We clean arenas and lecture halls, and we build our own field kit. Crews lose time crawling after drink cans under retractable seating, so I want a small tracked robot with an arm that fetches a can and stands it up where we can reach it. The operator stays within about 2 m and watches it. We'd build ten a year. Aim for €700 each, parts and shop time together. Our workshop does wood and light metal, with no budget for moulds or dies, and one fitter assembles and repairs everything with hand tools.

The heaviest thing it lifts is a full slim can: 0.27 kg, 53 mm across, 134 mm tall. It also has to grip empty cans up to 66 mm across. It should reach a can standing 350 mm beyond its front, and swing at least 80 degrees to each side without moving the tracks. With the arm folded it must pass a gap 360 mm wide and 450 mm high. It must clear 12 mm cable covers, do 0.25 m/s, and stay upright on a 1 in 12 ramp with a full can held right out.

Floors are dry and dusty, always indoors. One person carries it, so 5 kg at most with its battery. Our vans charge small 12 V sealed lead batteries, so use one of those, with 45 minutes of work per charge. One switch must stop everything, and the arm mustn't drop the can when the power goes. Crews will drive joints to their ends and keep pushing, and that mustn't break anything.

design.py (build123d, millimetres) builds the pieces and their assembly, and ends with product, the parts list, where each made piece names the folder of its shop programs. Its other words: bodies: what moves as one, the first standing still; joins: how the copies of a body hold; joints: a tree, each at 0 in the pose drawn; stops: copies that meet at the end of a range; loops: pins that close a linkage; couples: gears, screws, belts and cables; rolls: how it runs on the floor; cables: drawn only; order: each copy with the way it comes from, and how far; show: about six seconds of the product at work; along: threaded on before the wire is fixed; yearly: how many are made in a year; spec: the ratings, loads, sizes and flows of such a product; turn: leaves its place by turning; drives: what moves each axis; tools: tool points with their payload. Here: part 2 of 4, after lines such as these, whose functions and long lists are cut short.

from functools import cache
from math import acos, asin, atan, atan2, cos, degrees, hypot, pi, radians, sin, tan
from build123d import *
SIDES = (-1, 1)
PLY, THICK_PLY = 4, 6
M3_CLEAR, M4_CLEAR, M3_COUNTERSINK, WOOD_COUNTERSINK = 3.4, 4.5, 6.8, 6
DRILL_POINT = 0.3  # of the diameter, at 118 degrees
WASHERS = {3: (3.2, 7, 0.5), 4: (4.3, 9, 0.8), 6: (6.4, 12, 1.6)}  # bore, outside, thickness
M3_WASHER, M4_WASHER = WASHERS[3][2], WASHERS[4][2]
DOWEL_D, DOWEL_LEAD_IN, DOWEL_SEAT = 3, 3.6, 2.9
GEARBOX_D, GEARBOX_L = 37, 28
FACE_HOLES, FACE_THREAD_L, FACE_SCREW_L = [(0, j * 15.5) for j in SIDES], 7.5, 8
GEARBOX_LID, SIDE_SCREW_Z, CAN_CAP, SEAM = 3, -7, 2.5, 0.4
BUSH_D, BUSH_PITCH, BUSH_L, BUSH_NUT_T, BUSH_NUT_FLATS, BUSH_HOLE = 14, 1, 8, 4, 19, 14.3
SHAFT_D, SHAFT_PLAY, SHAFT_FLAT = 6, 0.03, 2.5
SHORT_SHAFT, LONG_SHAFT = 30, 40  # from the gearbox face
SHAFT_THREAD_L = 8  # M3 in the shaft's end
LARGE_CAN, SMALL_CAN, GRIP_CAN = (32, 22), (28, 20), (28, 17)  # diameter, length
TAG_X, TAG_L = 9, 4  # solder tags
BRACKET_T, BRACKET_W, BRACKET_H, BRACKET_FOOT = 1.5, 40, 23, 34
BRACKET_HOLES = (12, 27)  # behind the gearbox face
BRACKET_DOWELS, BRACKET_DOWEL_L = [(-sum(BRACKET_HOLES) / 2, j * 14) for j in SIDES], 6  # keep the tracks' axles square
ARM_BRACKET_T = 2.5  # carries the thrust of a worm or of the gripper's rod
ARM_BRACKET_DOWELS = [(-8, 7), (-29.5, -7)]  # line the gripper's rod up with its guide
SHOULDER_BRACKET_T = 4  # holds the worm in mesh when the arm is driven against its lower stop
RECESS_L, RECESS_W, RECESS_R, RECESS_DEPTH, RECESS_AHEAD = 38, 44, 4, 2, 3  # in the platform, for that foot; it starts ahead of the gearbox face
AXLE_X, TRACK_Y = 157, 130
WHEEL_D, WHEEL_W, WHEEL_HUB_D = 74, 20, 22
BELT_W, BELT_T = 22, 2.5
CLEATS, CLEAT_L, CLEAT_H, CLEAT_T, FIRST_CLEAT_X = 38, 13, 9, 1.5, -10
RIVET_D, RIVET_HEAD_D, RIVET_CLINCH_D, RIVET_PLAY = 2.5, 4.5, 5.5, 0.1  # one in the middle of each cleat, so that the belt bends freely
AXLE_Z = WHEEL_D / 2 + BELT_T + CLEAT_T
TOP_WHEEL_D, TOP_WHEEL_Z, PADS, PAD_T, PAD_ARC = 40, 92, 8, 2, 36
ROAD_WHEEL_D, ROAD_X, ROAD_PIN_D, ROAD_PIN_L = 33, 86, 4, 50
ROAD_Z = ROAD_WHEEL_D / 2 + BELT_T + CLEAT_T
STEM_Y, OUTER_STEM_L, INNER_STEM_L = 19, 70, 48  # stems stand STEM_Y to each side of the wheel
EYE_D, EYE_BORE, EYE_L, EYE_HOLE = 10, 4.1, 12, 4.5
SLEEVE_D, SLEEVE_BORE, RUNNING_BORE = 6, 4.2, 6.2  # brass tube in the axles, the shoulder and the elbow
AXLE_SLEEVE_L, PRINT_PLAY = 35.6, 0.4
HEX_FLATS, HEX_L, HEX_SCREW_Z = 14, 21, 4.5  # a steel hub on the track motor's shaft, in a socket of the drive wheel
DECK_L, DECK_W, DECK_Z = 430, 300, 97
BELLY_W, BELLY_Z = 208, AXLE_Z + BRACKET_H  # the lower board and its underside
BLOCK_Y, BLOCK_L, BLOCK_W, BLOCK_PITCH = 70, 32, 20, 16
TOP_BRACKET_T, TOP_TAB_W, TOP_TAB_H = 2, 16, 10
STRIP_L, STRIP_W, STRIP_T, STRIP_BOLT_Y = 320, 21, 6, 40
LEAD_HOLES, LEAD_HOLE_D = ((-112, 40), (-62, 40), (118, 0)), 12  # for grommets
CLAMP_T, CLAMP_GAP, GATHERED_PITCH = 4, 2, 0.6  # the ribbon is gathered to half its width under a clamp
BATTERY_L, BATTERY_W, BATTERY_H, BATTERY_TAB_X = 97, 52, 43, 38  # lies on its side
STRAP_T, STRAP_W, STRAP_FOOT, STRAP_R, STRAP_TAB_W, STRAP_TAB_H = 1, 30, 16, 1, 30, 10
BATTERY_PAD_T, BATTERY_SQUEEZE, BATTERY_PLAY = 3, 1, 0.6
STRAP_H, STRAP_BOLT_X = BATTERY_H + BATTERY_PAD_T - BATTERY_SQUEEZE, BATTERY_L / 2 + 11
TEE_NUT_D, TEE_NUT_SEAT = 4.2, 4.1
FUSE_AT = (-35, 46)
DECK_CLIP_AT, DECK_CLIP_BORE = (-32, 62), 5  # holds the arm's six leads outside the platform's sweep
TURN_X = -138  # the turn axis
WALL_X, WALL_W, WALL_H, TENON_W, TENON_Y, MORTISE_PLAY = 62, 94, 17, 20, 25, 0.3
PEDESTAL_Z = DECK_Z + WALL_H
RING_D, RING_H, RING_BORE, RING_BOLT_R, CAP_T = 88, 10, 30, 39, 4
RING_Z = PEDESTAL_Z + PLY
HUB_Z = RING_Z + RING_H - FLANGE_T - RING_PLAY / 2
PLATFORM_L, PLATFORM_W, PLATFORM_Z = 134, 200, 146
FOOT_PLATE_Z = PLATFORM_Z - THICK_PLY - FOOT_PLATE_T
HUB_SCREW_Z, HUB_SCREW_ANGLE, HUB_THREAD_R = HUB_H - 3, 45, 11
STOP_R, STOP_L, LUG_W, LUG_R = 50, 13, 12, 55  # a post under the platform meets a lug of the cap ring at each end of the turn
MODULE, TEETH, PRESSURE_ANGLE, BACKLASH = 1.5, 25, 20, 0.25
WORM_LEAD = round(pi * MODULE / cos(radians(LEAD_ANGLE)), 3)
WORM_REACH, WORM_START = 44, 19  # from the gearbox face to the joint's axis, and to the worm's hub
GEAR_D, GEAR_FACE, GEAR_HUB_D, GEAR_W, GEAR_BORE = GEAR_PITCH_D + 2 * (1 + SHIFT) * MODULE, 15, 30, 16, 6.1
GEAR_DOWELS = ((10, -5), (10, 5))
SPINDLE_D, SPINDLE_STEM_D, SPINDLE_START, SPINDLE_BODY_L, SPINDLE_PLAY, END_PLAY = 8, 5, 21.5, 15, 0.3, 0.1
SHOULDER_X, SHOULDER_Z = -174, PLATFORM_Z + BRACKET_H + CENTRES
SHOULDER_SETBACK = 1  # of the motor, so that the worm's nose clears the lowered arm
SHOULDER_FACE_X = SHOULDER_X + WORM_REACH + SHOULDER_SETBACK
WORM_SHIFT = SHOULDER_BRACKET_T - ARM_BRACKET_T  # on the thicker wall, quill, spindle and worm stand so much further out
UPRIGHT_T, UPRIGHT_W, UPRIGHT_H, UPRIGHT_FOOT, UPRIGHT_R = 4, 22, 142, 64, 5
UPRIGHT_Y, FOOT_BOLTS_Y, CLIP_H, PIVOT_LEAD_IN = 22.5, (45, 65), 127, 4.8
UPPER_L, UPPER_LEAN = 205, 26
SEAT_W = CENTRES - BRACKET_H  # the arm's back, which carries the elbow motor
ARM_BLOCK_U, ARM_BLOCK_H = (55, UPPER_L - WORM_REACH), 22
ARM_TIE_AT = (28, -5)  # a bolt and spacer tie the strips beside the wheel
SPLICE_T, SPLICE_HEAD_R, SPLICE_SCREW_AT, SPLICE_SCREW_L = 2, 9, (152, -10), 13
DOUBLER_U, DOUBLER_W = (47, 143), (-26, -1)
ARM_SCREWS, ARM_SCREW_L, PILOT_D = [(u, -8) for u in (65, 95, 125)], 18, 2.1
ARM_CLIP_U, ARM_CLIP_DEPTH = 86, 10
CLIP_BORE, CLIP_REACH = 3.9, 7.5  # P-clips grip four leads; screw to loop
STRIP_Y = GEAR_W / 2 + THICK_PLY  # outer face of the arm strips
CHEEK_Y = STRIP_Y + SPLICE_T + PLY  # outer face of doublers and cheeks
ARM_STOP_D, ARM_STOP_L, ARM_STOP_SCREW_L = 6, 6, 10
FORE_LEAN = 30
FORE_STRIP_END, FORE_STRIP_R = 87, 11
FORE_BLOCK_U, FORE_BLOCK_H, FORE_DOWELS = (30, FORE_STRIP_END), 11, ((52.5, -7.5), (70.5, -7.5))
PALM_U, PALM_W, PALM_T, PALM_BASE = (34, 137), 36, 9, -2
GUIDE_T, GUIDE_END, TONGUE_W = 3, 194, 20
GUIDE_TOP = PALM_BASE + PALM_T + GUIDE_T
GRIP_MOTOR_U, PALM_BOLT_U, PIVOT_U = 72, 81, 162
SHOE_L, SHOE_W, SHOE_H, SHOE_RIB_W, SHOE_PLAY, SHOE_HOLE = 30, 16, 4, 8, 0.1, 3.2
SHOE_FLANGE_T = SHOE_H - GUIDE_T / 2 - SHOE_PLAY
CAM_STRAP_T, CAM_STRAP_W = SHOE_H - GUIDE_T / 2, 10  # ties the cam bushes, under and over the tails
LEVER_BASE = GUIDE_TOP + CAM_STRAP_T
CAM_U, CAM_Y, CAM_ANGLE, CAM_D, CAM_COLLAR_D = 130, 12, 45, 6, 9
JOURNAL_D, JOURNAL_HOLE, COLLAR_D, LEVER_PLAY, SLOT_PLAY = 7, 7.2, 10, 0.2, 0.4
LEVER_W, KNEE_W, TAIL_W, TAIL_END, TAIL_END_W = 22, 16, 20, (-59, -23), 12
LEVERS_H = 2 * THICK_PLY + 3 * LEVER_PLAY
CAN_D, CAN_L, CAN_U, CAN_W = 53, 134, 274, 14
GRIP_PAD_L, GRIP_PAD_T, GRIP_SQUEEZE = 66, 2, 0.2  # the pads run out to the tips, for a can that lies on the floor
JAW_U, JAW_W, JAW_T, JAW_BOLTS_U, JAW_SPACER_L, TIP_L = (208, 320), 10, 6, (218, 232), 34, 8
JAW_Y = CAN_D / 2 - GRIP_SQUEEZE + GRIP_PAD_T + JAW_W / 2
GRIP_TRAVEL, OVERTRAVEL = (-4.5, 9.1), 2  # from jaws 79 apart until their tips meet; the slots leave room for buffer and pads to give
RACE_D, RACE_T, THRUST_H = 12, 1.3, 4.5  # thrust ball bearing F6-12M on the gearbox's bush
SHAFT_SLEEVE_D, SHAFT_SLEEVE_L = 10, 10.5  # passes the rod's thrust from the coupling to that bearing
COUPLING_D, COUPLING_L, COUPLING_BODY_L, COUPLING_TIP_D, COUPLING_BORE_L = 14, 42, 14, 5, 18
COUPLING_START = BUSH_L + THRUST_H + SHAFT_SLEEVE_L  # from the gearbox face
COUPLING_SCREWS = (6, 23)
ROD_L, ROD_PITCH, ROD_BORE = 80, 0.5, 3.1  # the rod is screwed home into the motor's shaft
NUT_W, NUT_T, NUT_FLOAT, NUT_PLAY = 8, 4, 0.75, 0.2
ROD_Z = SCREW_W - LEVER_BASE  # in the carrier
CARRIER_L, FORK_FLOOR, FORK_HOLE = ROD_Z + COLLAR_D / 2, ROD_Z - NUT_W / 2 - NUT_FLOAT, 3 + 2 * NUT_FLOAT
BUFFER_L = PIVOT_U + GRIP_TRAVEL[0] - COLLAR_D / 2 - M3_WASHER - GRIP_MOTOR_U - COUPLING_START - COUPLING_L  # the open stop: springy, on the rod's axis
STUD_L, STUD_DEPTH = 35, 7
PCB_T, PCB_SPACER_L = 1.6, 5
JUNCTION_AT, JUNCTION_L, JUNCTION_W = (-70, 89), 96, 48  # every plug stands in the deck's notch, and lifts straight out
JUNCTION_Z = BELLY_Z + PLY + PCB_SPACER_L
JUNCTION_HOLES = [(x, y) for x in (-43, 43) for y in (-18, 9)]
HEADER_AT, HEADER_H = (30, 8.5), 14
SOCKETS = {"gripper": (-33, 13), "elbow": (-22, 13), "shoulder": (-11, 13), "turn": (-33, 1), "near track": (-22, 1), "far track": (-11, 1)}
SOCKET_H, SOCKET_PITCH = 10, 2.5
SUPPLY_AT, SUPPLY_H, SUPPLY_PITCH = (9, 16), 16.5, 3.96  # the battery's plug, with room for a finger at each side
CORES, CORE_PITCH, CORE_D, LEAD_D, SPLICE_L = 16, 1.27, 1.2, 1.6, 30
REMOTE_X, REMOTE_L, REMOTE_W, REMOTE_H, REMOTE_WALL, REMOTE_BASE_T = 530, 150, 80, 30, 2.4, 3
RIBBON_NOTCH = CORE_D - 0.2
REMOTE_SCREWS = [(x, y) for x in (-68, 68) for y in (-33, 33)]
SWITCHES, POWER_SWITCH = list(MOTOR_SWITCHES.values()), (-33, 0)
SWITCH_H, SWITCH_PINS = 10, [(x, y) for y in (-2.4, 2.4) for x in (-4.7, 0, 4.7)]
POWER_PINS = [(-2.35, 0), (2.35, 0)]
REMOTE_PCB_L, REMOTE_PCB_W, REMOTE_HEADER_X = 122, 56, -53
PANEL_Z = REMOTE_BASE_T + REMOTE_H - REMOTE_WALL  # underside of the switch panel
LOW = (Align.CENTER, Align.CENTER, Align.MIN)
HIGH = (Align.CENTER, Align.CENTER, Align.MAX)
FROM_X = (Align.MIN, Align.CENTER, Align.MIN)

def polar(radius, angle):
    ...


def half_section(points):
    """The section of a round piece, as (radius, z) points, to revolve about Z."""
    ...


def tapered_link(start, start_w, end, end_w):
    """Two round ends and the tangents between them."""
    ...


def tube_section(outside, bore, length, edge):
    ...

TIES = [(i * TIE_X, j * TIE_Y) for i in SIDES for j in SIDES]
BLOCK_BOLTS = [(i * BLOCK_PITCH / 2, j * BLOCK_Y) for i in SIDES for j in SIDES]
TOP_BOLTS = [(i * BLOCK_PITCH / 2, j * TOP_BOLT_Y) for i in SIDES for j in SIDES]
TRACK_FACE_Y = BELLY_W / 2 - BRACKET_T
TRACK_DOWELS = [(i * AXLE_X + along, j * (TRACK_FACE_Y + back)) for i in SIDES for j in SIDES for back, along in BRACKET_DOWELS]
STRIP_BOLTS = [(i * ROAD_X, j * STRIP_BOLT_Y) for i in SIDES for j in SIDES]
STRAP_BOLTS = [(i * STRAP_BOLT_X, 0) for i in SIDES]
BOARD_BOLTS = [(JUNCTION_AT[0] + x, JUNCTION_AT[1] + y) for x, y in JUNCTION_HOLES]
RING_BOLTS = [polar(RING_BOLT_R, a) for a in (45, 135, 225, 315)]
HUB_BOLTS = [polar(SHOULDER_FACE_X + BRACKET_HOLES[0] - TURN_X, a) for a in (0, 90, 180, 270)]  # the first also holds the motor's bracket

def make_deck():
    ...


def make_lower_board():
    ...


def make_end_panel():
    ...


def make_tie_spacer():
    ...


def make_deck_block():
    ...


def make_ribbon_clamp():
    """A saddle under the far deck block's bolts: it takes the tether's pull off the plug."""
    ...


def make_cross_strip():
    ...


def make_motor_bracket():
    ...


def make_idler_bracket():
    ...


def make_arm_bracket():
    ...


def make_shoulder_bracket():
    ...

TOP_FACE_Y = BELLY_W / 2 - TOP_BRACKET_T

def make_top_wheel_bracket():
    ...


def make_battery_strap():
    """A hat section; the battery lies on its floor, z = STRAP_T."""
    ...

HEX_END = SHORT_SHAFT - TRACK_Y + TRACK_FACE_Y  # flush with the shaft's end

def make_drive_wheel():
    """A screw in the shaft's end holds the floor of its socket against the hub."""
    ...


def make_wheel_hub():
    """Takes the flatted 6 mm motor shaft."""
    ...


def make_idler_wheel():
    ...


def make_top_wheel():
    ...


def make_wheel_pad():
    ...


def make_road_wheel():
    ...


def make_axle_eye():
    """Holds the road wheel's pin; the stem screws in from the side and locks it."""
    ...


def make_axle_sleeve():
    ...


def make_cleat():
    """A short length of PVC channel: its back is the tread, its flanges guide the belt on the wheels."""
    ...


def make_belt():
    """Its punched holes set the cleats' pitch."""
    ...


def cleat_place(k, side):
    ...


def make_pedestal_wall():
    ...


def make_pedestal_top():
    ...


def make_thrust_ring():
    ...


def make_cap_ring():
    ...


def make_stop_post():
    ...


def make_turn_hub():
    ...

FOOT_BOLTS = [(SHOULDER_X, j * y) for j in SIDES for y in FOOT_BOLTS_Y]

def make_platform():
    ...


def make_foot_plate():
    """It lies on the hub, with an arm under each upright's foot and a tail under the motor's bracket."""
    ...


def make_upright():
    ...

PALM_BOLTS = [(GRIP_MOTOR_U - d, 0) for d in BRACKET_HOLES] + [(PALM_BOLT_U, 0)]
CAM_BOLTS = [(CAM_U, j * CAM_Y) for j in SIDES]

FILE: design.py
GUIDE_DOWELS = [(GRIP_MOTOR_U + u, y) for u, y in ARM_BRACKET_DOWELS]


@cache
def make_forearm_strip():
    r, under = FORE_STRIP_R, PALM_BASE - FORE_BLOCK_H
    with BuildPart() as strip:
        with BuildSketch():
            Polygon((0, -r), (FORE_BLOCK_U[0], under), (FORE_STRIP_END, under), (FORE_STRIP_END, PALM_BASE), (FORE_BLOCK_U[0], PALM_BASE), (15, r), (0, r), align=None)
            Circle(r)
        extrude(amount=PLY)
        Hole(RUNNING_BORE / 2)
        with Locations(*GEAR_DOWELS, *FORE_DOWELS):
            Hole(DOWEL_SEAT / 2)
    return strip.part


@cache
def make_forearm_block():
    start, end = FORE_BLOCK_U
    with BuildPart() as block:
        with Locations((start, 0, PALM_BASE - FORE_BLOCK_H)):
            Box(end - start, GEAR_W, FORE_BLOCK_H, align=FROM_X)
        with Locations(*PALM_BOLTS):
            Hole(M3_CLEAR / 2)
        with Locations(*[Plane.XZ * Pos(u, w) for u, w in FORE_DOWELS]):
            Hole(DOWEL_SEAT / 2)  # dowels are pressed in
    return block.part


@cache
def make_palm():
    start, end = PALM_U
    with BuildPart() as palm:
        with BuildSketch():
            neck, wide = GEAR_W / 2 + PLY, PALM_W / 2
            half = [(start, neck), (FORE_STRIP_END, neck), (CAM_U - 10, wide), (end, wide)]
            Polygon(*[(u, -y) for u, y in half], *half[::-1], align=None)
        extrude(amount=PALM_T)
        with Locations(*PALM_BOLTS, *CAM_BOLTS):
            Hole(M3_CLEAR / 2)
    return palm.part


@cache
def make_guide_plate():
    """The nut's shoes slide on its faces, with their ribs in its slot."""
    with BuildPart() as plate:
        with BuildSketch() as plan:
            neck, wide, tongue = GEAR_W / 2 + PLY, PALM_W / 2, TONGUE_W / 2
            half = [(PALM_U[0], neck), (FORE_STRIP_END, neck), (CAM_U - 10, wide), (PIVOT_U - SHOE_L / 2, wide), (GUIDE_END, tongue)]
            Polygon(*[(u, -y) for u, y in half], *half[::-1], align=None)
            fillet(plan.vertices(), 3)
            with Locations((PIVOT_U + sum(GRIP_TRAVEL) / 2, 0)):
                RectangleRounded(GRIP_TRAVEL[1] - GRIP_TRAVEL[0] + SHOE_L + 2 * OVERTRAVEL + 2, SHOE_RIB_W + 3 * SHOE_PLAY, 1, mode=Mode.SUBTRACT)
        extrude(amount=GUIDE_T)
        with Locations(*PALM_BOLTS, *CAM_BOLTS):
            Hole(M3_CLEAR / 2)
        with Locations(*[(u, y, GUIDE_T) for u, y in GUIDE_DOWELS]):
            CounterSinkHole(DOWEL_D / 2, DOWEL_LEAD_IN / 2, counter_sink_angle=90)
    return plate.part


@cache
def make_nut_shoe():
    """Two meet rib to rib; they run greased."""
    with BuildPart() as shoe:
        Box(SHOE_L, SHOE_W, SHOE_FLANGE_T, align=LOW)
        Box(SHOE_L, SHOE_RIB_W, SHOE_H, align=LOW)
        Hole(SHOE_HOLE / 2)
    return shoe.part


@cache
def make_cam_strap():
    with BuildPart() as strap:
        with BuildSketch():
            SlotCenterToCenter(2 * CAM_Y, CAM_STRAP_W, rotation=90)
        extrude(amount=CAM_STRAP_T)
        with GridLocations(0, 2 * CAM_Y, 1, 2):
            Hole(M3_CLEAR / 2)
    return strap.part


# A finger's origin is the scissors' pivot; its jaw lies toward +y, its tail toward -y.
JAW_START, JAW_END = (u - PIVOT_U for u in JAW_U)
JAW_HOLES = [(u - PIVOT_U, JAW_Y) for u in JAW_BOLTS_U]


def cam_pin(travel):
    """Where the fixed pin lies in the finger's slot, with the nut moved so far."""
    offset = (PIVOT_U - CAM_U) * sin(radians(CAM_ANGLE)) - CAM_Y * cos(radians(CAM_ANGLE))  # from the pivot to the slot's line
    run = (hypot(PIVOT_U + travel - CAM_U, CAM_Y) ** 2 - offset ** 2) ** 0.5
    return tuple(a + b for a, b in zip(polar(offset, CAM_ANGLE + 90), polar(-run, CAM_ANGLE)))


@cache
def make_finger_lever():
    inner, outer = (cam_pin(end + j * OVERTRAVEL) for end, j in zip(GRIP_TRAVEL, SIDES))
    knee = (JAW_START + KNEE_W / 2, JAW_Y + (JAW_W - KNEE_W) / 2)
    spine = [(TAIL_END, TAIL_END_W), (outer, TAIL_W), (inner, TAIL_W), ((0, 0), LEVER_W), (knee, KNEE_W), ((JAW_START + JAW_SPACER_L - JAW_W / 2, JAW_Y), JAW_W)]
    with BuildPart() as lever:
        with BuildSketch():
            for start, end in zip(spine, spine[1:]):
                add(tapered_link(*start, *end))
            add(tapered_link(inner, CAM_D + SLOT_PLAY, outer, CAM_D + SLOT_PLAY), mode=Mode.SUBTRACT)
        extrude(amount=THICK_PLY)
        Hole(JOURNAL_HOLE / 2)
        with Locations(*JAW_HOLES):
            Hole(M3_CLEAR / 2)
    return lever.part


def jaw_strip(length):
    with BuildPart() as strip:
        with Locations((JAW_START, JAW_Y)):
            Box(length, JAW_W, JAW_T, align=FROM_X)
        with Locations(*JAW_HOLES):
            Hole(M3_CLEAR / 2)
    return strip.part


@cache
def make_jaw_bar():
    return jaw_strip(JAW_END - JAW_START)


@cache
def make_jaw_spacer():
    return jaw_strip(JAW_SPACER_L)


@cache
def make_tip_block():
    with BuildPart() as block:
        Box(TIP_L, JAW_W, THICK_PLY + JAW_T, align=FROM_X)
    return block.part


@cache
def make_grip_pad():
    with BuildPart() as pad:
        with BuildSketch():
            RectangleRounded(GRIP_PAD_L, JAW_T, 0.5)
        extrude(amount=GRIP_PAD_T)
    return pad.part


CAM_JOURNAL_L, CAM_BORE = THICK_PLY + 2 * LEVER_PLAY, 3.2


@cache
def make_cam_bush():
    """The journal runs in one lever's slot; the collar fills the other lever's height."""
    bore, journal, collar = CAM_BORE / 2, CAM_D / 2, CAM_COLLAR_D / 2
    with BuildPart() as bush:
        revolve(half_section([(bore, 0), (journal - 0.3, 0), (journal, 0.3), (journal, CAM_JOURNAL_L), (collar, CAM_JOURNAL_L),
                              (collar, LEVERS_H), (bore, LEVERS_H)]), Axis.Z)
    return bush.part


@cache
def make_nut_carrier():
    """Its fork holds the nut, its journal is the scissors' pivot, and the stud clamps its foot to the shoes."""
    journal, head = JOURNAL_D / 2, COLLAR_D / 2
    with BuildPart() as carrier:
        revolve(half_section([(0, 0), (journal - 0.3, 0), (journal, 0.3), (journal, LEVERS_H), (head, LEVERS_H), (head, CARRIER_L - 0.5),
                              (head - 0.5, CARRIER_L), (0, CARRIER_L)]), Axis.Z)
        Cylinder(1.5, STUD_DEPTH + 1, align=LOW, mode=Mode.SUBTRACT)  # M3, for the stud
        Cylinder(1.25, STUD_DEPTH + 3, align=LOW, mode=Mode.SUBTRACT)
        with Locations(Plane.YZ * Pos(0, ROD_Z)):
            Hole(FORK_HOLE / 2)
        with Locations((0, 0, FORK_FLOOR)):
            Box(NUT_T + NUT_PLAY, 2 * COLLAR_D, CARRIER_L, align=LOW, mode=Mode.SUBTRACT)
    return carrier.part


@cache
def make_travelling_nut():
    with BuildPart() as nut:
        Box(NUT_W, NUT_W, NUT_T)
        Hole(1.5)  # M3
    return nut.part


REAM_STOCK, REAM_RUN_OUT = 0.2, 0.5


@cache
def make_coupling():
    """Steadies the rod, and locks it to the shaft by a set screw on each."""
    r, bore, pilot, pilot_end = COUPLING_D / 2, SHAFT_D / 2, (SHAFT_D - REAM_STOCK) / 2, COUPLING_BORE_L + REAM_RUN_OUT
    with BuildPart() as coupling:
        revolve(half_section([(0, 0), (r - 2, 0), (r, 2), (r, COUPLING_BODY_L), (COUPLING_TIP_D / 2, COUPLING_L), (0, COUPLING_L)]), Axis.Z)
        Hole(ROD_BORE / 2)
        revolve(half_section([(0, 0), (bore + 0.5, 0), (bore, 0.5), (bore, COUPLING_BORE_L), (pilot, COUPLING_BORE_L), (pilot, pilot_end),
                              (0, pilot_end + 2 * pilot * DRILL_POINT)]), Axis.Z, mode=Mode.SUBTRACT)  # reamed bore, and the drill's point
        with Locations(*[Plane.YZ * Pos(0, z) for z in COUPLING_SCREWS]):
            Cylinder(1.5, COUPLING_D, align=LOW, mode=Mode.SUBTRACT)  # M3 set screws
    return coupling.part


@cache
def make_shaft_sleeve():
    with BuildPart() as sleeve:
        revolve(tube_section(SHAFT_SLEEVE_D, GEAR_BORE, SHAFT_SLEEVE_L, 0.3), Axis.Z)
    return sleeve.part


# ---------------------------------------------------------------- boards and remote

SWITCH_HOLES = [(x + i, y + j) for x, y in SWITCHES for i, j in SWITCH_PINS] + [(POWER_SWITCH[0] + i, POWER_SWITCH[1] + j) for i, j in POWER_PINS]
PIN_HOLE_D, SUPPLY_PIN_HOLE, PCB_HOLE_D = 1.6, 1.7, 3.2


@cache
def make_junction_board():
    with BuildPart() as board:
        with BuildSketch():
            Rectangle(JUNCTION_L, JUNCTION_W)
        extrude(amount=PCB_T)
        with Locations(*JUNCTION_HOLES):
            Hole(PCB_HOLE_D / 2)
        with Locations(SUPPLY_AT), GridLocations(SUPPLY_PITCH, 0, 2, 1):
            Hole(SUPPLY_PIN_HOLE / 2)
    return board.part


@cache
def make_remote_board():
    with BuildPart() as board:
        with BuildSketch():
            Rectangle(REMOTE_PCB_L, REMOTE_PCB_W)
        extrude(amount=PCB_T)
        with Locations(*SWITCH_HOLES):
            Hole(PIN_HOLE_D / 2)
    return board.part


@cache
def make_remote_case():
    """Open below; the base pinches the ribbon in the notch of its rim."""
    room = REMOTE_H - REMOTE_WALL
    with BuildPart() as case:
        with BuildSketch():
            RectangleRounded(REMOTE_L, REMOTE_W, 7)
        extrude(amount=REMOTE_H)
        chamfer(case.edges().group_by(Axis.Z)[-1], 1)
        with BuildSketch():
            RectangleRounded(REMOTE_L - 2 * REMOTE_WALL, REMOTE_W - 2 * REMOTE_WALL, 7 - REMOTE_WALL)
            with Locations(*REMOTE_SCREWS):
                Circle(5.5, mode=Mode.SUBTRACT)
        extrude(amount=room, mode=Mode.SUBTRACT)
        with Locations(*REMOTE_SCREWS):
            Cylinder(1.2, 15, align=LOW, mode=Mode.SUBTRACT)
        with Locations(*SWITCHES, POWER_SWITCH):
            Hole(3.2)  # M6 switch bushes
        with Locations((-REMOTE_L / 2, 0)):
            Box(4 * REMOTE_WALL, CORES * CORE_PITCH + 2, RIBBON_NOTCH, align=LOW, mode=Mode.SUBTRACT)
    return case.part


@cache
def make_remote_base():
    with BuildPart() as base:
        with BuildSketch():
            RectangleRounded(REMOTE_L, REMOTE_W, 7)
        extrude(amount=REMOTE_BASE_T)
        with Locations(*[Pos(x, y) * Rot(180, 0, 0) for x, y in REMOTE_SCREWS]):
            CounterSinkHole(M3_CLEAR / 2, WOOD_COUNTERSINK / 2 + 0.1, counter_sink_angle=90)
    return base.part


# ---------------------------------------------------------------- bought parts
# A gearmotor's origin is the middle of its gearbox face; the shaft points to +z, its flat to +x.

def seam_section(d, z):
    return half_section([(d / 2 - SEAM, z), (d / 2 + SEAM, z - 2 * SEAM), (d / 2 + SEAM, z + 2 * SEAM)])


@cache
def make_gearbox(metal=False):
    """A metal one has three sunk screws round its shell."""
    with BuildPart() as box:
        Cylinder(GEARBOX_D / 2, GEARBOX_L, align=HIGH)
        fillet(box.edges().filter_by(GeomType.CIRCLE), 1.2)
        revolve(seam_section(GEARBOX_D, -GEARBOX_LID), Axis.Z, mode=Mode.SUBTRACT)
        for angle in (0, 120, 240) if metal else ():
            with BuildSketch(Plane(Rot(0, 0, angle) * Pos(GEARBOX_D / 2, 0, SIDE_SCREW_Z) * Rot(0, 90, 0))):
                Circle(2.5)
                Circle(2.5 - SEAM, mode=Mode.SUBTRACT)
                Rectangle(2.4, 0.6)
                Rectangle(0.6, 2.4)
            extrude(amount=-0.8, mode=Mode.SUBTRACT)
        with Locations(*FACE_HOLES):
            Cylinder(1.5, FACE_THREAD_L, align=HIGH, mode=Mode.SUBTRACT)  # M3
        Cylinder(BUSH_D / 2, BUSH_L, align=LOW)
        with Locations((0, 0, -10)):
            Cylinder(SHAFT_D / 2 + 0.02, 10 + BUSH_L, align=LOW, mode=Mode.SUBTRACT)
    return box.part


@cache
def make_motor_can(d, length):
    back = -GEARBOX_L - length
    with BuildPart() as can:
        with Locations((0, 0, -GEARBOX_L)):
            Cylinder(d / 2, length, align=HIGH)
        fillet(can.edges().sort_by(Axis.Z)[0], 1.2)
        revolve(seam_section(d, back + CAN_CAP), Axis.Z, mode=Mode.SUBTRACT)
        with Locations((0, 0, back)):
            Cylinder(4.5, 2, align=HIGH)
            with GridLocations(0, 2 * TAG_X, 1, 2):
                Box(2.8, 0.6, TAG_L, align=HIGH)
    return can.part


@cache
def make_motor_shaft(length):
    with BuildPart() as shaft:
        with Locations((0, 0, -9.9)):
            Cylinder((SHAFT_D - SHAFT_PLAY) / 2, length + 9.9, align=LOW)
        chamfer(shaft.edges().sort_by(Axis.Z)[-1], 0.4)
        with Locations((SHAFT_FLAT, 0, BUSH_L + 0.5)):
            Box(SHAFT_D, SHAFT_D, length, align=FROM_X, mode=Mode.SUBTRACT)
        with Locations((0, 0, length)):
            Cylinder(1.5, SHAFT_THREAD_L, align=HIGH, mode=Mode.SUBTRACT)  # M3
    return shaft.part


def hexagon(flats, height, bore):
    corner = flats / 2 / cos(radians(30))
    edge = (corner - flats / 2) * tan(radians(30))
    with BuildPart() as nut:
        with BuildSketch():
            RegularPolygon(corner, 6)
        extrude(amount=height)
        revolve(half_section([(bore / 2, 0), (flats / 2, 0), (corner + 0.1, edge + 0.06), (corner + 0.1, height - edge - 0.06), (flats / 2, height), (bore / 2, height)]),
                Axis.Z, mode=Mode.INTERSECT)
    return nut.part


@cache
def make_nut(d):
    flats, height = {3: (5.5, 2.4), 6: (10, 3), BUSH_D: (BUSH_NUT_FLATS, BUSH_NUT_T)}[d]
    return hexagon(flats, height, d)


@cache
def make_lock_nut(d):
    flats, height, overall = {3: (5.5, 2.4, 4), 4: (7, 3.2, 5)}[d]
    with BuildPart() as nut:
        add(hexagon(flats, height, d))
        revolve(half_section([(d / 2, height), (0.47 * flats, height), (0.4 * flats, overall), (d / 2, overall)]), Axis.Z)
    return nut.part


@cache
def make_wing_nut():
    with BuildPart() as nut:
        Cone(4, 3.2, 5.2, align=LOW)
        with BuildSketch(Plane.XZ):
            Polygon((2.5, 1.9), (3.7, 1.9), (7.8, 5.2), (10, 9.2), (8.4, 10.4), (6.8, 10.4), (2.5, 5.2), align=None)
            mirror(about=Plane.YZ)
        extrude(amount=0.8, both=True)
        Hole(2)
    return nut.part


@cache
def make_washer(d):
    bore, outside, thickness = WASHERS[d]
    with BuildPart() as washer:
        Cylinder(outside / 2, thickness, align=LOW)
        Hole(bore / 2)
    return washer.part


def shank(d, length):
    """The lower corner points of a screw's section."""
    return [(0, -length), (0.38 * d, -length), (d / 2, 0.12 * d - length)]


@cache
def make_pan_screw(d, length):
    head, height = {3: (5.6, 2.4), 4: (8, 3.1)}[d]
    with BuildPart() as screw:
        revolve(half_section(shank(d, length) + [(d / 2, 0), (head / 2, 0), (head / 2, height), (0, height)]), Axis.Z)
        fillet(screw.edges().sort_by(Axis.Z)[-1], height / 2)
        with Locations((0, 0, height), Pos(0, 0, height) * Rot(0, 0, 90)):
            Box(head / 2, d / 5, height / 2, align=HIGH, mode=Mode.SUBTRACT)
    return screw.part


@cache
def make_socket_screw(d, length):
    head, key = {3: (5.5, 2.5), 4: (7, 3)}[d]
    with BuildPart() as screw:
        revolve(half_section(shank(d, length) + [(d / 2, 0), (head / 2, 0), (head / 2, 0.9 * d), (head / 2 - 0.3, d), (0, d)]), Axis.Z)
        with BuildSketch(Plane.XY.offset(d)):
            RegularPolygon(key / 2, 6, major_radius=False)
        extrude(amount=-0.55 * d, mode=Mode.SUBTRACT)
    return screw.part


@cache
def make_countersunk_screw(length):
    with BuildPart() as screw:
        revolve(half_section(shank(3, length) + [(1.5, -1.86), (3.36, 0), (0, 0)]), Axis.Z)
        with BuildSketch():
            RegularPolygon(1, 6, major_radius=False)
        extrude(amount=-1.2, mode=Mode.SUBTRACT)
    return screw.part


@cache
def make_wood_screw(length):
    with BuildPart() as screw:
        revolve(half_section([(0, -length), (0.1, -length), (1.5, 3.6 - length), (1.5, -1.5), (3, 0), (0, 0)]), Axis.Z)
        with Locations(Rot(0, 0, 0), Rot(0, 0, 90)):
            Box(3, 0.6, 1, align=HIGH, mode=Mode.SUBTRACT)
    return screw.part


@cache
def make_tapping_screw(length):
    with BuildPart() as screw:
        revolve(half_section([(0, -length), (0.3, -length), (1.45, 2.3 - length), (1.45, 0), (2.75, 0), (2.75, 1.4), (1.8, 2.4), (0, 2.4)]), Axis.Z)
        with Locations((0, 0, 2.4), Pos(0, 0, 2.4) * Rot(0, 0, 90)):
            Box(2.8, 0.6, 1.2, align=HIGH, mode=Mode.SUBTRACT)
    return screw.part


@cache
def make_tee_nut():
    """The flange bears at z = 0; its prongs are left out"""
    with BuildPart() as nut:
        Cylinder(6.5, 1, align=LOW)
        Cylinder(TEE_NUT_D / 2, 3.5, align=HIGH)
        Hole(1.5)
    return nut.part


@cache
def make_grommet():
    groove, lip = LEAD_HOLE_D / 2, LEAD_HOLE_D / 2 + 2
    with BuildPart() as grommet:
        revolve(half_section([(4.5, -1.5), (lip, -1.5), (lip, 0), (groove, 0), (groove, PLY), (lip, PLY), (lip, PLY + 1.5), (4.5, PLY + 1.5)]), Axis.Z)
    return grommet.part


@cache
def make_tie_bolt():
    with BuildPart() as bolt:
        add(hexagon(7, 2.8, 0))
        revolve(half_section(shank(4, 70) + [(2, 0), (0, 0)]), Axis.Z)
    return bolt.part


@cache
def make_rod(length, d=3):
    with BuildPart() as rod:
        revolve(half_section(shank(d, length) + [(d / 2, 0), (0, 0)]), Axis.Z)
    return rod.part


@cache
def make_set_screw(length, d=3):
    with BuildPart() as screw:
        add(make_rod(length, d))
        with BuildSketch():
            RegularPolygon(d / 4, 6, major_radius=False)
        extrude(amount=-2, mode=Mode.SUBTRACT)
    return screw.part


@cache
def make_dowel(d, length):
    with BuildPart() as dowel:
        Cylinder(d / 2, length, align=LOW)
        chamfer(dowel.edges().filter_by(GeomType.CIRCLE), d / 10)
    return dowel.part


@cache
def make_cleat_rivet():
    """As set: its head is sunk in the cleat's tread, and its rolled end in the belt's rubber, clear of the wheels."""
    r, head, clinch, end = RIVET_D / 2, RIVET_HEAD_D / 2, RIVET_CLINCH_D / 2, CLEAT_T + BELT_T - RIVET_PLAY
    with BuildPart() as rivet:
        revolve(half_section([(0, RIVET_PLAY / 2), (head, RIVET_PLAY / 2), (r, head - r + RIVET_PLAY / 2), (r, end - 0.5), (clinch, end - 0.5), (clinch, end), (0, end)]), Axis.Z)
        with Locations((0, 0, end)):
            Cylinder(0.6 * r, BELT_T / 2, align=HIGH, mode=Mode.SUBTRACT)
    return rivet.part


def plain_ring(outside, bore, length):
    with BuildPart() as ring:
        Cylinder(outside / 2, length, align=LOW)
        Hole(bore / 2)
    return ring.part


@cache
def make_fixed_race():
    return plain_ring(RACE_D, RUNNING_BORE, RACE_T)


@cache
def make_running_race():
    """With the balls and their cage"""
    return plain_ring(RACE_D, SHAFT_D, THRUST_H - RACE_T)


@cache
def make_rod_buffer():
    return plain_ring(COUPLING_TIP_D, ROD_BORE, BUFFER_L)


@cache
def make_arm_stop():
    return plain_ring(ARM_STOP_D, 3, ARM_STOP_L)


@cache
def make_arm_spacer():
    return plain_ring(6, PCB_HOLE_D, GEAR_W)


@cache
def make_board_spacer():
    with BuildPart() as spacer:
        Cylinder(3, PCB_SPACER_L, align=LOW)
        Hole(PCB_HOLE_D / 2)
    return spacer.part


def clip_rise(bore):
    return bore / 2 + 1


@cache
def make_cable_clip(bore):
    """A nylon P-clip; its screw is at the origin and its loop lies beside it, along y."""
    with BuildPart() as clip:
        with BuildSketch():
            SlotCenterPoint((1.5, 0), (0, 0), 6)
        extrude(amount=1)
        with BuildSketch(Plane.XZ):
            with Locations((CLIP_REACH, clip_rise(bore))):
                Circle(clip_rise(bore))
                Circle(bore / 2, mode=Mode.SUBTRACT)
            with Locations((CLIP_REACH - 2.5, 0.5)):
                Rectangle(5, 1)
        extrude(amount=3, both=True)
        Hole(PCB_HOLE_D / 2)
    return clip.part


@cache
def make_motor_tie(can_d, rows):
    """A cable tie round a motor's can, and over so many rows of leads that lie along it at +y."""
    with BuildSketch() as held:
        Circle(can_d / 2)
        with Locations((0, can_d / 2 + (rows - 0.5) * LEAD_D)):
            SlotCenterToCenter(2 * LEAD_D, LEAD_D)
        make_hull()
    with BuildPart() as tie:
        extrude(offset(held.sketch, 0.8, mode=Mode.PRIVATE), amount=1.25, both=True)
        with Locations((0, -can_d / 2 - 2)):
            Box(4.5, 3.5, 4.5)
        extrude(held.sketch, amount=3, both=True, mode=Mode.SUBTRACT)
    return tie.part


@cache
def make_battery_pad():
    with BuildPart() as pad:
        Box(BATTERY_L - 17, BATTERY_W - 12, BATTERY_PAD_T, align=HIGH)
    return pad.part


RECEPTACLE_L = 15


@cache
def make_receptacle():
    """Pushes onto a 4.8 tab; its mouth is at the origin."""
    with BuildPart() as receptacle:
        Box(7.5, RECEPTACLE_L, 3.6, align=(Align.CENTER, Align.MIN, Align.CENTER))
        Box(4.8, 6, 0.72, align=(Align.CENTER, Align.MIN, Align.CENTER), mode=Mode.SUBTRACT)
    return receptacle.part


@cache
def make_splice_sleeve():
    with BuildPart() as sleeve:
        revolve(half_section([(1, -SPLICE_L / 2), (2, -SPLICE_L / 2), (3, 5 - SPLICE_L / 2), (3, SPLICE_L / 2 - 5), (2, SPLICE_L / 2), (1, SPLICE_L / 2)]), Axis.Z)
    return sleeve.part


@cache
def make_battery():
    with BuildPart() as battery:
        Box(BATTERY_L, BATTERY_W, BATTERY_H, align=LOW)
        fillet(battery.edges(), 2)
        with Locations(*[(i * BATTERY_TAB_X, BATTERY_W / 2 + 3, BATTERY_H / 2) for i in SIDES]):
            Box(4.8, 6, 0.8)
    return battery.part


@cache
def make_fuse_holder():
    """The lug is at the origin; the body lies beside it, with the fuse under its cap."""
    with BuildPart() as holder:
        with BuildSketch():
            RectangleRounded(10, 14, 2)
        extrude(amount=BRACKET_T)
        with Locations((0, -12)):
            Box(24, 12, 10, align=LOW)
            Box(14, 8, 20, align=LOW)
        Hole(M3_CLEAR / 2)
    return holder.part


@cache
def make_lead_plug():
    with BuildPart() as plug:
        Box(7.4, 5.8, 7, align=LOW)
        Box(5.7, 4.1, SOCKET_H, align=LOW)
    return plug.part

@cache
def make_battery_plug():
    with BuildPart() as plug:
        Box(7.9, 8.5, 9.4, align=LOW)
        Box(7.9, 6, SUPPLY_H, align=LOW)
    return plug.part


@cache
def make_ribbon_plug():
    with BuildPart() as plug:
        Box(9, 28, 9, align=LOW)
        Box(6, 25, HEADER_H, align=LOW)
    return plug.part


def toggle_switch(pins, width):
    """The panel's underside is at z = 0."""
    with BuildPart() as switch:
        Box(13, width, SWITCH_H, align=HIGH)
        Cylinder(3, 8, align=LOW)
        with Locations((0, 0, 8)):
            Cone(1.3, 1.7, 10, align=LOW)
        with Locations((0, 0, 18)):
            Sphere(1.8)
        with Locations(*[(x, y, -SWITCH_H) for x, y in pins]):
            Cylinder(0.6, 3.5, align=HIGH)
    return switch.part


@cache
def make_motor_switch():
    return toggle_switch(SWITCH_PINS, 12)


@cache
def make_power_switch():
    return toggle_switch(POWER_PINS, 8)


@cache
def make_can():
    r, h = CAN_D / 2, CAN_L / 2
    with BuildPart() as can:
        revolve(half_section([(0, 8 - h), (12, 7 - h), (r - 6, 3 - h), (r - 5, -h), (r - 3, -h), (r, 5 - h), (r, h - 8), (r - 2, h - 3),
                              (r - 1, h - 2.5), (r - 1, h), (r - 2.5, h), (r - 3.5, h - 4), (0, h - 4)]), Axis.Z)
    return can.part


# ---------------------------------------------------------------- places

def facing(origin, z_dir, x_dir=None):
    return Plane(origin=origin, x_dir=x_dir, z_dir=z_dir).location


def way(place, x=0, y=0, z=1):
    """A direction of that place, in the product's frame."""
    return [round(v, 5) for v in (place * Pos(x, y, z)).position - place.position]


def point(place, x=0, y=0, z=0):
    return [round(v, 4) for v in (place * Pos(x, y, z)).position]


FLIP, UP, DOWN = Rot(180, 0, 0), [0, 0, 1], [0, 0, -1]
UPPER = Pos(SHOULDER_X, 0, SHOULDER_Z) * Rot(0, -90 - UPPER_LEAN, 0) * FLIP  # x is u, z is w, +y the near side
ELBOW = UPPER * Pos(UPPER_L, 0, 0)
FORE = Pos(ELBOW.position) * Rot(0, 90 + FORE_LEAN, 0) * FLIP
SIDEWAYS = Rot(90, 0, 0)  # lays a side piece's y along w


def beside(link, inner, thickness):
    """Places of a near and a far side piece whose inner faces stand `inner` from the middle."""
    return [link * Pos(0, y, 0) * SIDEWAYS for y in (inner + thickness, -inner)]


def outward(x, y, z, side):
    """On that side of the vehicle, with z pointing away from the middle and x up."""
    return facing((x, side * y, z), (0, side, 0), UP)


# Brackets, and the motors that they carry
DRIVE_MOUNTS = [facing((AXLE_X, j * TRACK_FACE_Y, BELLY_Z), DOWN, (0, j, 0)) for j in SIDES]
IDLER_MOUNTS = [facing((-AXLE_X, j * TRACK_FACE_Y, BELLY_Z), DOWN, (0, j, 0)) for j in SIDES]
SHOULDER_MOUNT = facing((SHOULDER_FACE_X, 0, PLATFORM_Z), UP, (-1, 0, 0))
SHOULDER_BRACKET = SHOULDER_MOUNT * Pos(0, 0, -RECESS_DEPTH)
ELBOW_MOUNT = UPPER * Pos(ARM_BLOCK_U[1], 0, SEAT_W)
GRIP_MOUNT = FORE * Pos(GRIP_MOTOR_U, 0, GUIDE_TOP)
ON_BRACKET = Pos(0, 0, BRACKET_H) * Rot(0, 90, 0)
TRACK_MOTORS = [mount * ON_BRACKET for mount in DRIVE_MOUNTS]
SHOULDER_MOTOR, ELBOW_MOTOR, GRIP_MOTOR = (mount * ON_BRACKET for mount in (SHOULDER_MOUNT, ELBOW_MOUNT, GRIP_MOUNT))
TURN_MOTOR = Pos(TURN_X, 0, PEDESTAL_Z)
MOTOR_WALLS = [motor * Pos(0, 0, wall) for motor, wall in zip((*TRACK_MOTORS, SHOULDER_MOTOR, ELBOW_MOTOR, GRIP_MOTOR, TURN_MOTOR), [BRACKET_T] * 2 + [SHOULDER_BRACKET_T] + [ARM_BRACKET_T] * 2 + [PLY])]
QUILLS, BUSH_NUTS = MOTOR_WALLS[2:4], MOTOR_WALLS[:2] + MOTOR_WALLS[4:]
FACE_SCREWS = [wall * Pos(x, y) for wall in MOTOR_WALLS for x, y in FACE_HOLES]  # the last two are the turn motor's

# Shafts, turned so that each worm's groove takes a tooth of its wheel
TRACK_SHAFTS = [motor * Rot(0, 0, 180) for motor in TRACK_MOTORS]
TURN_SHAFT = TURN_MOTOR * Rot(0, 0, HUB_SCREW_ANGLE)
SHOULDER_SHAFT = SHOULDER_MOTOR * Rot(0, 0, (TEETH * (180 + UPPER_LEAN) + 360 * (WORM_SHIFT - SHOULDER_SETBACK) / WORM_LEAD) % 360)
ELBOW_SHAFT = ELBOW_MOTOR * Rot(0, 0, (180 - TEETH * (270 - UPPER_LEAN - FORE_LEAN)) % 360)
GRIP_SHAFT = GRIP_MOTOR * Rot(0, 0, 180)
WORMS, SPINDLES = ([shaft * Pos(0, 0, z) for shaft in (SHOULDER_SHAFT * Pos(0, 0, WORM_SHIFT), ELBOW_SHAFT)] for z in (WORM_START, SPINDLE_START))
COUPLING = GRIP_SHAFT * Pos(0, 0, COUPLING_START)
HUB = Pos(TURN_X, 0, HUB_Z)
STOP = Pos(TURN_X + STOP_R, 0, PLATFORM_Z)

DRIVE_WHEELS = [shaft * Pos(0, 0, TRACK_Y - TRACK_FACE_Y) for shaft in TRACK_SHAFTS]
WHEEL_HUBS = [wheel * Pos(0, 0, HEX_END - HEX_L) * Rot(0, 0, 90) for wheel in DRIVE_WHEELS]
IDLER_WHEELS = [outward(-AXLE_X, TRACK_Y, AXLE_Z, j) for j in SIDES]
TOP_WHEELS = [outward(0, TRACK_Y, TOP_WHEEL_Z, j) for j in SIDES]
ROAD_WHEELS = [outward(i * ROAD_X, TRACK_Y, ROAD_Z, j) for j in SIDES for i in SIDES]
AXLES = [wheel * Pos(0, 0, BELLY_W / 2 - TRACK_Y) for wheel in IDLER_WHEELS + TOP_WHEELS]  # on the brackets' outer faces
AXLE_WALLS = [BRACKET_T] * 2 + [TOP_BRACKET_T] * 2
EYES = [wheel * turn * Pos(0, 0, STEM_Y - EYE_HOLE) for turn in (Rot(0, 0, 0), FLIP) for wheel in ROAD_WHEELS]
STEM_FEET = [eye * Pos(ROAD_PIN_D / 2, 0, EYE_HOLE) * Rot(0, 90, 0) for eye in EYES]
STEM_TOPS = [foot * Pos(0, 0, BELLY_Z - ROAD_Z - ROAD_PIN_D / 2) for foot in STEM_FEET]  # on the cross strips
CLEAT_PLACES = [cleat_place(k, j) for j in SIDES for k in range(CLEATS)]
PAD_PLACES = [wheel * Rot(0, 0, k * 360 / PADS - PAD_ARC / 2) for wheel in TOP_WHEELS for k in range(PADS)]

UPRIGHTS = [facing((SHOULDER_X, j * (UPRIGHT_Y + UPRIGHT_T), PLATFORM_Z), UP, (0, -j, 0)) for j in SIDES]
UPRIGHT_CLIP = facing((SHOULDER_X, -UPRIGHT_Y - UPRIGHT_T, PLATFORM_Z + CLIP_H), (0, -1, 0), (1, 0, 0))
ARM_STOPS = [outward(SHOULDER_X, UPRIGHT_Y - ARM_STOP_L, PLATFORM_Z + CLIP_H, j) for j in SIDES]
ARM_CLIP = UPPER * Pos(ARM_CLIP_U, -CLIP_REACH / 2, SEAT_W) * Rot(0, 0, 90)
DECK_CLIP = Pos(*DECK_CLIP_AT, DECK_Z) * Rot(0, 0, 90)
# The arm's clip and two ties keep the leads' pull and flexing off the motors' tags
SHOULDER_TIE = SHOULDER_MOTOR * Pos(0, 0, -GEARBOX_L - 13)
GRIP_TIE = GRIP_MOTOR * Pos(0, 0, -GEARBOX_L - 12.5) * Rot(0, 0, 180)
SHOULDER_PIN, ELBOW_PIN = UPPER * Rot(-90, 0, 0), ELBOW * Rot(-90, 0, 0)  # z toward the near side
DOUBLERS = [UPPER * Pos(sum(DOUBLER_U), CHEEK_Y - PLY, 0) * Rot(0, 0, 180) * SIDEWAYS, UPPER * Pos(0, PLY - CHEEK_Y, 0) * SIDEWAYS]
ARM_SCREW_PLACES = [doubler * Pos(u, w, PLY) for doubler in DOUBLERS for u, w in ARM_SCREWS]
SPLICE_SCREWS = [UPPER * Pos(SPLICE_SCREW_AT[0], -j * (STRIP_Y + SPLICE_T), SPLICE_SCREW_AT[1]) * Rot(90 * j, 0, 0) for j in SIDES]
ARM_TIE = UPPER * Pos(ARM_TIE_AT[0], 0, ARM_TIE_AT[1]) * Rot(-90, 0, 0)
FINGERS = [FORE * Pos(PIVOT_U, 0, LEVER_BASE + LEVER_PLAY), FORE * Pos(PIVOT_U, 0, LEVER_BASE + LEVERS_H - LEVER_PLAY) * FLIP]
JAW_LEVELS = (-JAW_T, THICK_PLY + JAW_T)
CAM_BUSHES = [FORE * Pos(CAM_U, -CAM_Y, LEVER_BASE), FORE * Pos(CAM_U, CAM_Y, LEVER_BASE + LEVERS_H) * FLIP]
NUT = FORE * Pos(PIVOT_U, 0, LEVER_BASE)
SHOES = [NUT * FLIP, NUT * Pos(0, 0, -2 * SHOE_H)]
CAN = FORE * Pos(CAN_U, 0, CAN_W)

JUNCTION = Pos(*JUNCTION_AT, JUNCTION_Z)
REMOTE = Pos(REMOTE_X, 0, 0)
REMOTE_PCB = REMOTE * Pos(0, 0, PANEL_Z - SWITCH_H) * FLIP
RIBBON_PLUGS = [JUNCTION * Pos(*HEADER_AT, PCB_T), REMOTE_PCB * Pos(REMOTE_HEADER_X, 0, PCB_T)]
FUSE = Pos(*FUSE_AT, BELLY_Z) * FLIP
BATTERY = Pos(0, 0, BELLY_Z - STRAP_H)  # it is charged in place, through its plug
RECEPTACLES = [BATTERY * Pos(i * BATTERY_TAB_X, BATTERY_W / 2 + 0.5, BATTERY_H / 2) for i in SIDES]
SPLICES = [facing((-12, -21, 118), (22, 13, 31)), facing((-168, -41, 158), (18, -8, -7)), facing((-161, -112, 141), (-19, -10, -14))]

# Set screws: where the tip bears, with z pointing out
RADIAL = Rot(0, 90, 0)
TURN_SET_SCREW = HUB * Rot(0, 0, HUB_SCREW_ANGLE) * Pos(SHAFT_FLAT, 0, HUB_SCREW_Z) * RADIAL
HUB_SET_SCREWS = [hub * Pos(0, -SHAFT_FLAT, HEX_SCREW_Z) * SIDEWAYS for hub in WHEEL_HUBS]
SHORT_SET_SCREWS = [COUPLING * Pos(r, 0, z) * RADIAL for r, z in zip((SHAFT_FLAT, 1.5), COUPLING_SCREWS)]

# M3 bolts with washer and lock nut: body, screw, grip, and where the heads bear
PAN, SUNK, SOCKET = "Screw", "Countersunk screw", "Socket screw"
ON_FOOT, IN_FOOT, IN_SHOULDER_FOOT = ([Pos(-d, 0, t) for d in BRACKET_HOLES] for t in (BRACKET_T, ARM_BRACKET_T, SHOULDER_BRACKET_T))
JAW_H = THICK_PLY + 3 * JAW_T
JAW_TOPS = (LEVER_BASE + LEVER_PLAY + JAW_H - JAW_T, LEVER_BASE + LEVERS_H - LEVER_PLAY + JAW_T)
PALM_GRIP, CAM_TOP = GUIDE_T + PALM_T + FORE_BLOCK_H, LEVER_BASE + LEVERS_H + CAM_STRAP_T
BOLTS = {
    "track brackets": ("frame", (PAN, 12), BRACKET_T + PLY, [mount * hole for mount in DRIVE_MOUNTS + IDLER_MOUNTS for hole in ON_FOOT]),
    "fuse holder": ("frame", (PAN, 12), BRACKET_T + PLY, [FUSE * Pos(0, 0, BRACKET_T)]),
    "deck clip": ("frame", (PAN, 12), 1 + PLY, [DECK_CLIP * Pos(0, 0, 1)]),
    "cross strips": ("frame", (PAN, 16), PLY + STRIP_T, [Pos(x, y, BELLY_Z + PLY) for x, y in STRIP_BOLTS]),
    "junction board": ("frame", (PAN, 16), PCB_T + PCB_SPACER_L + PLY, [Pos(x, y, BELLY_Z) * FLIP for x, y in BOARD_BOLTS]),
    "top wheel brackets": ("frame", (PAN, 12), TOP_BRACKET_T + PLY, [Pos(x, y, BELLY_Z + PLY + TOP_BRACKET_T) for x, y in TOP_BOLTS]),
    "near block": ("frame", (SOCKET, 40), DECK_Z - BELLY_Z, [Pos(x, y, DECK_Z) for x, y in BLOCK_BOLTS if y < 0]),
    "far block": ("frame", (SOCKET, 45), DECK_Z - BELLY_Z + CLAMP_T, [Pos(x, y, DECK_Z + CLAMP_T) for x, y in BLOCK_BOLTS if y > 0]),
    "rings": ("frame", (SUNK, 25), CAP_T + RING_H + PLY, [Pos(TURN_X + x, y, RING_Z + RING_H + CAP_T) for x, y in RING_BOLTS]),
    "arm tie": ("upper arm", (PAN, 35), 2 * STRIP_Y, [ARM_TIE * Pos(0, 0, STRIP_Y)]),
    "elbow bracket": ("upper arm", (SUNK, 30), ARM_BRACKET_T + ARM_BLOCK_H, [ELBOW_MOUNT * hole for hole in IN_FOOT]),
    "grip bracket": ("forearm", (SUNK, 35), ARM_BRACKET_T + PALM_GRIP, [GRIP_MOUNT * hole for hole in IN_FOOT]),
    "palm": ("forearm", (SOCKET, 40), PALM_GRIP, [FORE * Pos(PALM_BOLT_U, 0, GUIDE_TOP)]),
    "cams": ("forearm", (SOCKET, 40), CAM_TOP - PALM_BASE, [FORE * Pos(u, y, CAM_TOP) for u, y in CAM_BOLTS]),
    "near jaw": ("near finger", (PAN, 30), JAW_H, [FORE * Pos(u, JAW_Y, JAW_TOPS[0]) for u in JAW_BOLTS_U]),
    "far jaw": ("far finger", (PAN, 30), JAW_H, [FORE * Pos(u, -JAW_Y, JAW_TOPS[1]) for u in JAW_BOLTS_U]),
}
NUT_SEATS = [head * Pos(0, 0, -grip) * FLIP for _, _, grip, heads in BOLTS.values() for head in heads]


def heads(*screw):
    return [head for _, size, _, places in BOLTS.values() if size == screw for head in places]


if __name__ == "__main__":
    assembly = Compound(children=[
        Pos(0, 0, BELLY_Z) * make_lower_board(),  # Lower board-1
        Pos(0, 0, DECK_Z - PLY) * make_deck(),  # Deck-1
        *[facing((i * DECK_L / 2, 0, (DECK_Z + BELLY_Z) / 2), (i, 0, 0), (0, 1, 0)) * make_end_panel() for i in SIDES],  # End panel
        *[Pos(x, y, BELLY_Z + PLY) * make_tie_spacer() for x, y in TIES],  # Tie spacer
        *[Pos(x, y, BELLY_Z - M4_WASHER) * FLIP * make_tie_bolt() for x, y in TIES],  # Tie bolt
        *[Pos(x, y, z) * make_washer(4) for z in (BELLY_Z - M4_WASHER, DECK_Z) for x, y in TIES],  # Tie washer
        *[Pos(x, y, DECK_Z + M4_WASHER) * make_wing_nut() for x, y in TIES],  # Tie nut
        *[Pos(0, j * BLOCK_Y, BELLY_Z + PLY + TOP_BRACKET_T) * make_deck_block() for j in SIDES],  # Deck block
        *[facing((0, j * TOP_FACE_Y, BELLY_Z + PLY), UP, (0, j, 0)) * make_top_wheel_bracket() for j in SIDES],  # Top wheel bracket
        *[Pos(i * ROAD_X, 0, BELLY_Z - STRIP_T) * Rot(0, 0, 90) * make_cross_strip() for i in SIDES],  # Cross strip
        *[mount * make_motor_bracket() for mount in DRIVE_MOUNTS],  # Motor bracket
        SHOULDER_BRACKET * make_shoulder_bracket(),  # Shoulder bracket-1
        *[mount * make_arm_bracket() for mount in (ELBOW_MOUNT, GRIP_MOUNT)],  # Arm bracket
        *[mount * make_idler_bracket() for mount in IDLER_MOUNTS],  # Idler bracket
        *[Pos(x, y, BELLY_Z - BRACKET_T) * make_dowel(DOWEL_D, BRACKET_DOWEL_L) for x, y in TRACK_DOWELS],  # Bracket dowel

        BATTERY * make_battery(),  # Battery-1
        Pos(0, 0, BELLY_Z) * make_battery_pad(),  # Battery pad-1
        BATTERY * Pos(0, 0, -STRAP_T) * make_battery_strap(),  # Battery strap-1
        *[Pos(x, y, BELLY_Z + PLY) * make_tee_nut() for x, y in STRAP_BOLTS],  # Tee nut
        *[Pos(x, y, BELLY_Z - STRAP_T) * FLIP * make_pan_screw(3, 6) for x, y in STRAP_BOLTS],  # Strap screw
        *[place * make_receptacle() for place in RECEPTACLES],  # Receptacle
        *[Pos(x, y, BELLY_Z) * make_grommet() for x, y in LEAD_HOLES],  # Grommet
        Pos(0, BLOCK_Y, DECK_Z) * make_ribbon_clamp(),  # Ribbon clamp-1
        DECK_CLIP * make_cable_clip(DECK_CLIP_BORE),  # Deck clip-1
        FUSE * make_fuse_holder(),  # Fuse holder-1
        JUNCTION * make_junction_board(),  # Junction board-1
        *[Pos(x, y, BELLY_Z + PLY) * make_board_spacer() for x, y in BOARD_BOLTS],  # Board spacer
        *[JUNCTION * Pos(x, y, PCB_T) * make_lead_plug() for x, y in SOCKETS.values()],  # Lead plug
        JUNCTION * Pos(*SUPPLY_AT, PCB_T) * make_battery_plug(),  # Battery plug-1
        *[place * make_ribbon_plug() for place in RIBBON_PLUGS],  # Ribbon plug
        *[place * make_splice_sleeve() for place in SPLICES],  # Splice sleeve

        *[motor * make_gearbox(metal=True) for motor in TRACK_MOTORS],  # Track gearbox
        *[motor * make_motor_can(*LARGE_CAN) for motor in TRACK_MOTORS],  # Track motor
        *[shaft * make_motor_shaft(SHORT_SHAFT) for shaft in TRACK_SHAFTS],  # Track shaft
        *[wheel * make_drive_wheel() for wheel in DRIVE_WHEELS],  # Drive wheel
        *[hub * make_wheel_hub() for hub in WHEEL_HUBS],  # Wheel hub
        *[tip * Pos(0, 0, 5) * make_set_screw(5, 4) for tip in HUB_SET_SCREWS],  # Set screw M4x5
        *[wheel * Pos(0, 0, WHEEL_W / 2) * make_washer(3) for wheel in DRIVE_WHEELS],  # Wheel washer
        *[wheel * Pos(0, 0, WHEEL_W / 2 + M3_WASHER) * make_pan_screw(3, 14) for wheel in DRIVE_WHEELS],  # Wheel screw
        *[wheel * make_idler_wheel() for wheel in IDLER_WHEELS],  # Idler wheel
        *[wheel * make_top_wheel() for wheel in TOP_WHEELS],  # Top wheel
        *[place * make_wheel_pad() for place in PAD_PLACES],  # Wheel pad
        *[axle * Pos(0, 0, M4_WASHER) * make_axle_sleeve() for axle in AXLES],  # Axle sleeve
        *[axle * Pos(0, 0, z) * make_washer(4) for z in (0, M4_WASHER + AXLE_SLEEVE_L) for axle in AXLES],  # Axle washer
        *[axle * Pos(0, 0, 2 * M4_WASHER + AXLE_SLEEVE_L) * make_pan_screw(4, 45) for axle in AXLES],  # Axle screw
        *[axle * Pos(0, 0, -wall) * FLIP * make_lock_nut(4) for axle, wall in zip(AXLES, AXLE_WALLS)],  # Axle nut
        *[wheel * make_road_wheel() for wheel in ROAD_WHEELS],  # Road wheel
        *[wheel * Pos(0, 0, -ROAD_PIN_L / 2) * make_dowel(ROAD_PIN_D, ROAD_PIN_L) for wheel in ROAD_WHEELS],  # Road pin
        *[eye * make_axle_eye() for eye in EYES],  # Axle eye
        *[foot * Pos(0, 0, OUTER_STEM_L) * make_rod(OUTER_STEM_L) for foot in STEM_FEET[:4]],  # Outer stem
        *[foot * Pos(0, 0, INNER_STEM_L) * make_rod(INNER_STEM_L) for foot in STEM_FEET[4:]],  # Inner stem
        *[top * Pos(0, 0, -STRIP_T) * FLIP * make_nut(3) for top in STEM_TOPS],  # Stem nut
        *[top * make_lock_nut(3) for top in STEM_TOPS],  # Stem lock nut
        *[Pos(0, j * TRACK_Y, 0) * SIDEWAYS * make_belt() for j in SIDES],  # Belt
        *[place * make_cleat() for place in CLEAT_PLACES],  # Cleat
        *[place * make_cleat_rivet() for place in CLEAT_PLACES],  # Cleat rivet

        *[facing((TURN_X + i * WALL_X - THICK_PLY / 2, 0, DECK_Z + WALL_H / 2), (1, 0, 0), (0, 1, 0)) * make_pedestal_wall() for i in SIDES],  # Pedestal wall
        TURN_MOTOR * make_pedestal_top(),  # Pedestal top-1
        TURN_MOTOR * make_gearbox(),  # Turn gearbox-1
        TURN_MOTOR * make_motor_can(*LARGE_CAN),  # Turn motor-1
        TURN_SHAFT * make_motor_shaft(SHORT_SHAFT),  # Turn shaft-1
        *[place * make_countersunk_screw(10) for place in FACE_SCREWS[-2:]],  # Turn screw
        Pos(TURN_X, 0, RING_Z) * make_thrust_ring(),  # Thrust ring-1
        Pos(TURN_X, 0, RING_Z + RING_H) * make_cap_ring(),  # Cap ring-1
        HUB * make_turn_hub(),  # Turn hub-1
        Pos(TURN_X, 0, PLATFORM_Z - THICK_PLY) * make_platform(),  # Platform-1
        *[Pos(TURN_X + x, y, PLATFORM_Z) * make_countersunk_screw(20) for x, y in HUB_BOLTS[1:]],  # Platform screw
        SHOULDER_BRACKET * IN_SHOULDER_FOOT[0] * make_countersunk_screw(20),  # Hub screw-1
        SHOULDER_BRACKET * IN_SHOULDER_FOOT[1] * make_countersunk_screw(12),  # Bracket screw-1
        *[place * make_upright() for place in UPRIGHTS],  # Upright
        Pos(TURN_X, 0, FOOT_PLATE_Z) * make_foot_plate(),  # Foot plate-1
        *[Pos(x, y, PLATFORM_Z + UPRIGHT_T) * make_pan_screw(3, 16) for x, y in FOOT_BOLTS],  # Foot screw
        STOP * Pos(0, 0, -THICK_PLY - STOP_L) * make_stop_post(),  # Stop post-1
        STOP * make_pan_screw(4, 25),  # Stop screw-1
        STOP * Pos(0, 0, -THICK_PLY - STOP_L) * FLIP * make_lock_nut(4),  # Stop nut-1
        *[place * make_cable_clip(CLIP_BORE) for place in (UPRIGHT_CLIP, ARM_CLIP)],  # Cable clip
        UPRIGHT_CLIP * Pos(0, 0, 1) * make_pan_screw(3, ARM_STOP_SCREW_L),  # Clip screw-1
        ARM_STOPS[1] * Pos(0, 0, ARM_STOP_L + UPRIGHT_T) * make_pan_screw(3, ARM_STOP_SCREW_L),  # Arm stop screw-1
        *[place * make_arm_stop() for place in ARM_STOPS],  # Arm stop
        ARM_CLIP * Pos(0, 0, 1) * make_tapping_screw(9.5),  # Arm clip screw-1
        SHOULDER_TIE * make_motor_tie(LARGE_CAN[0], 2),  # Shoulder tie-1
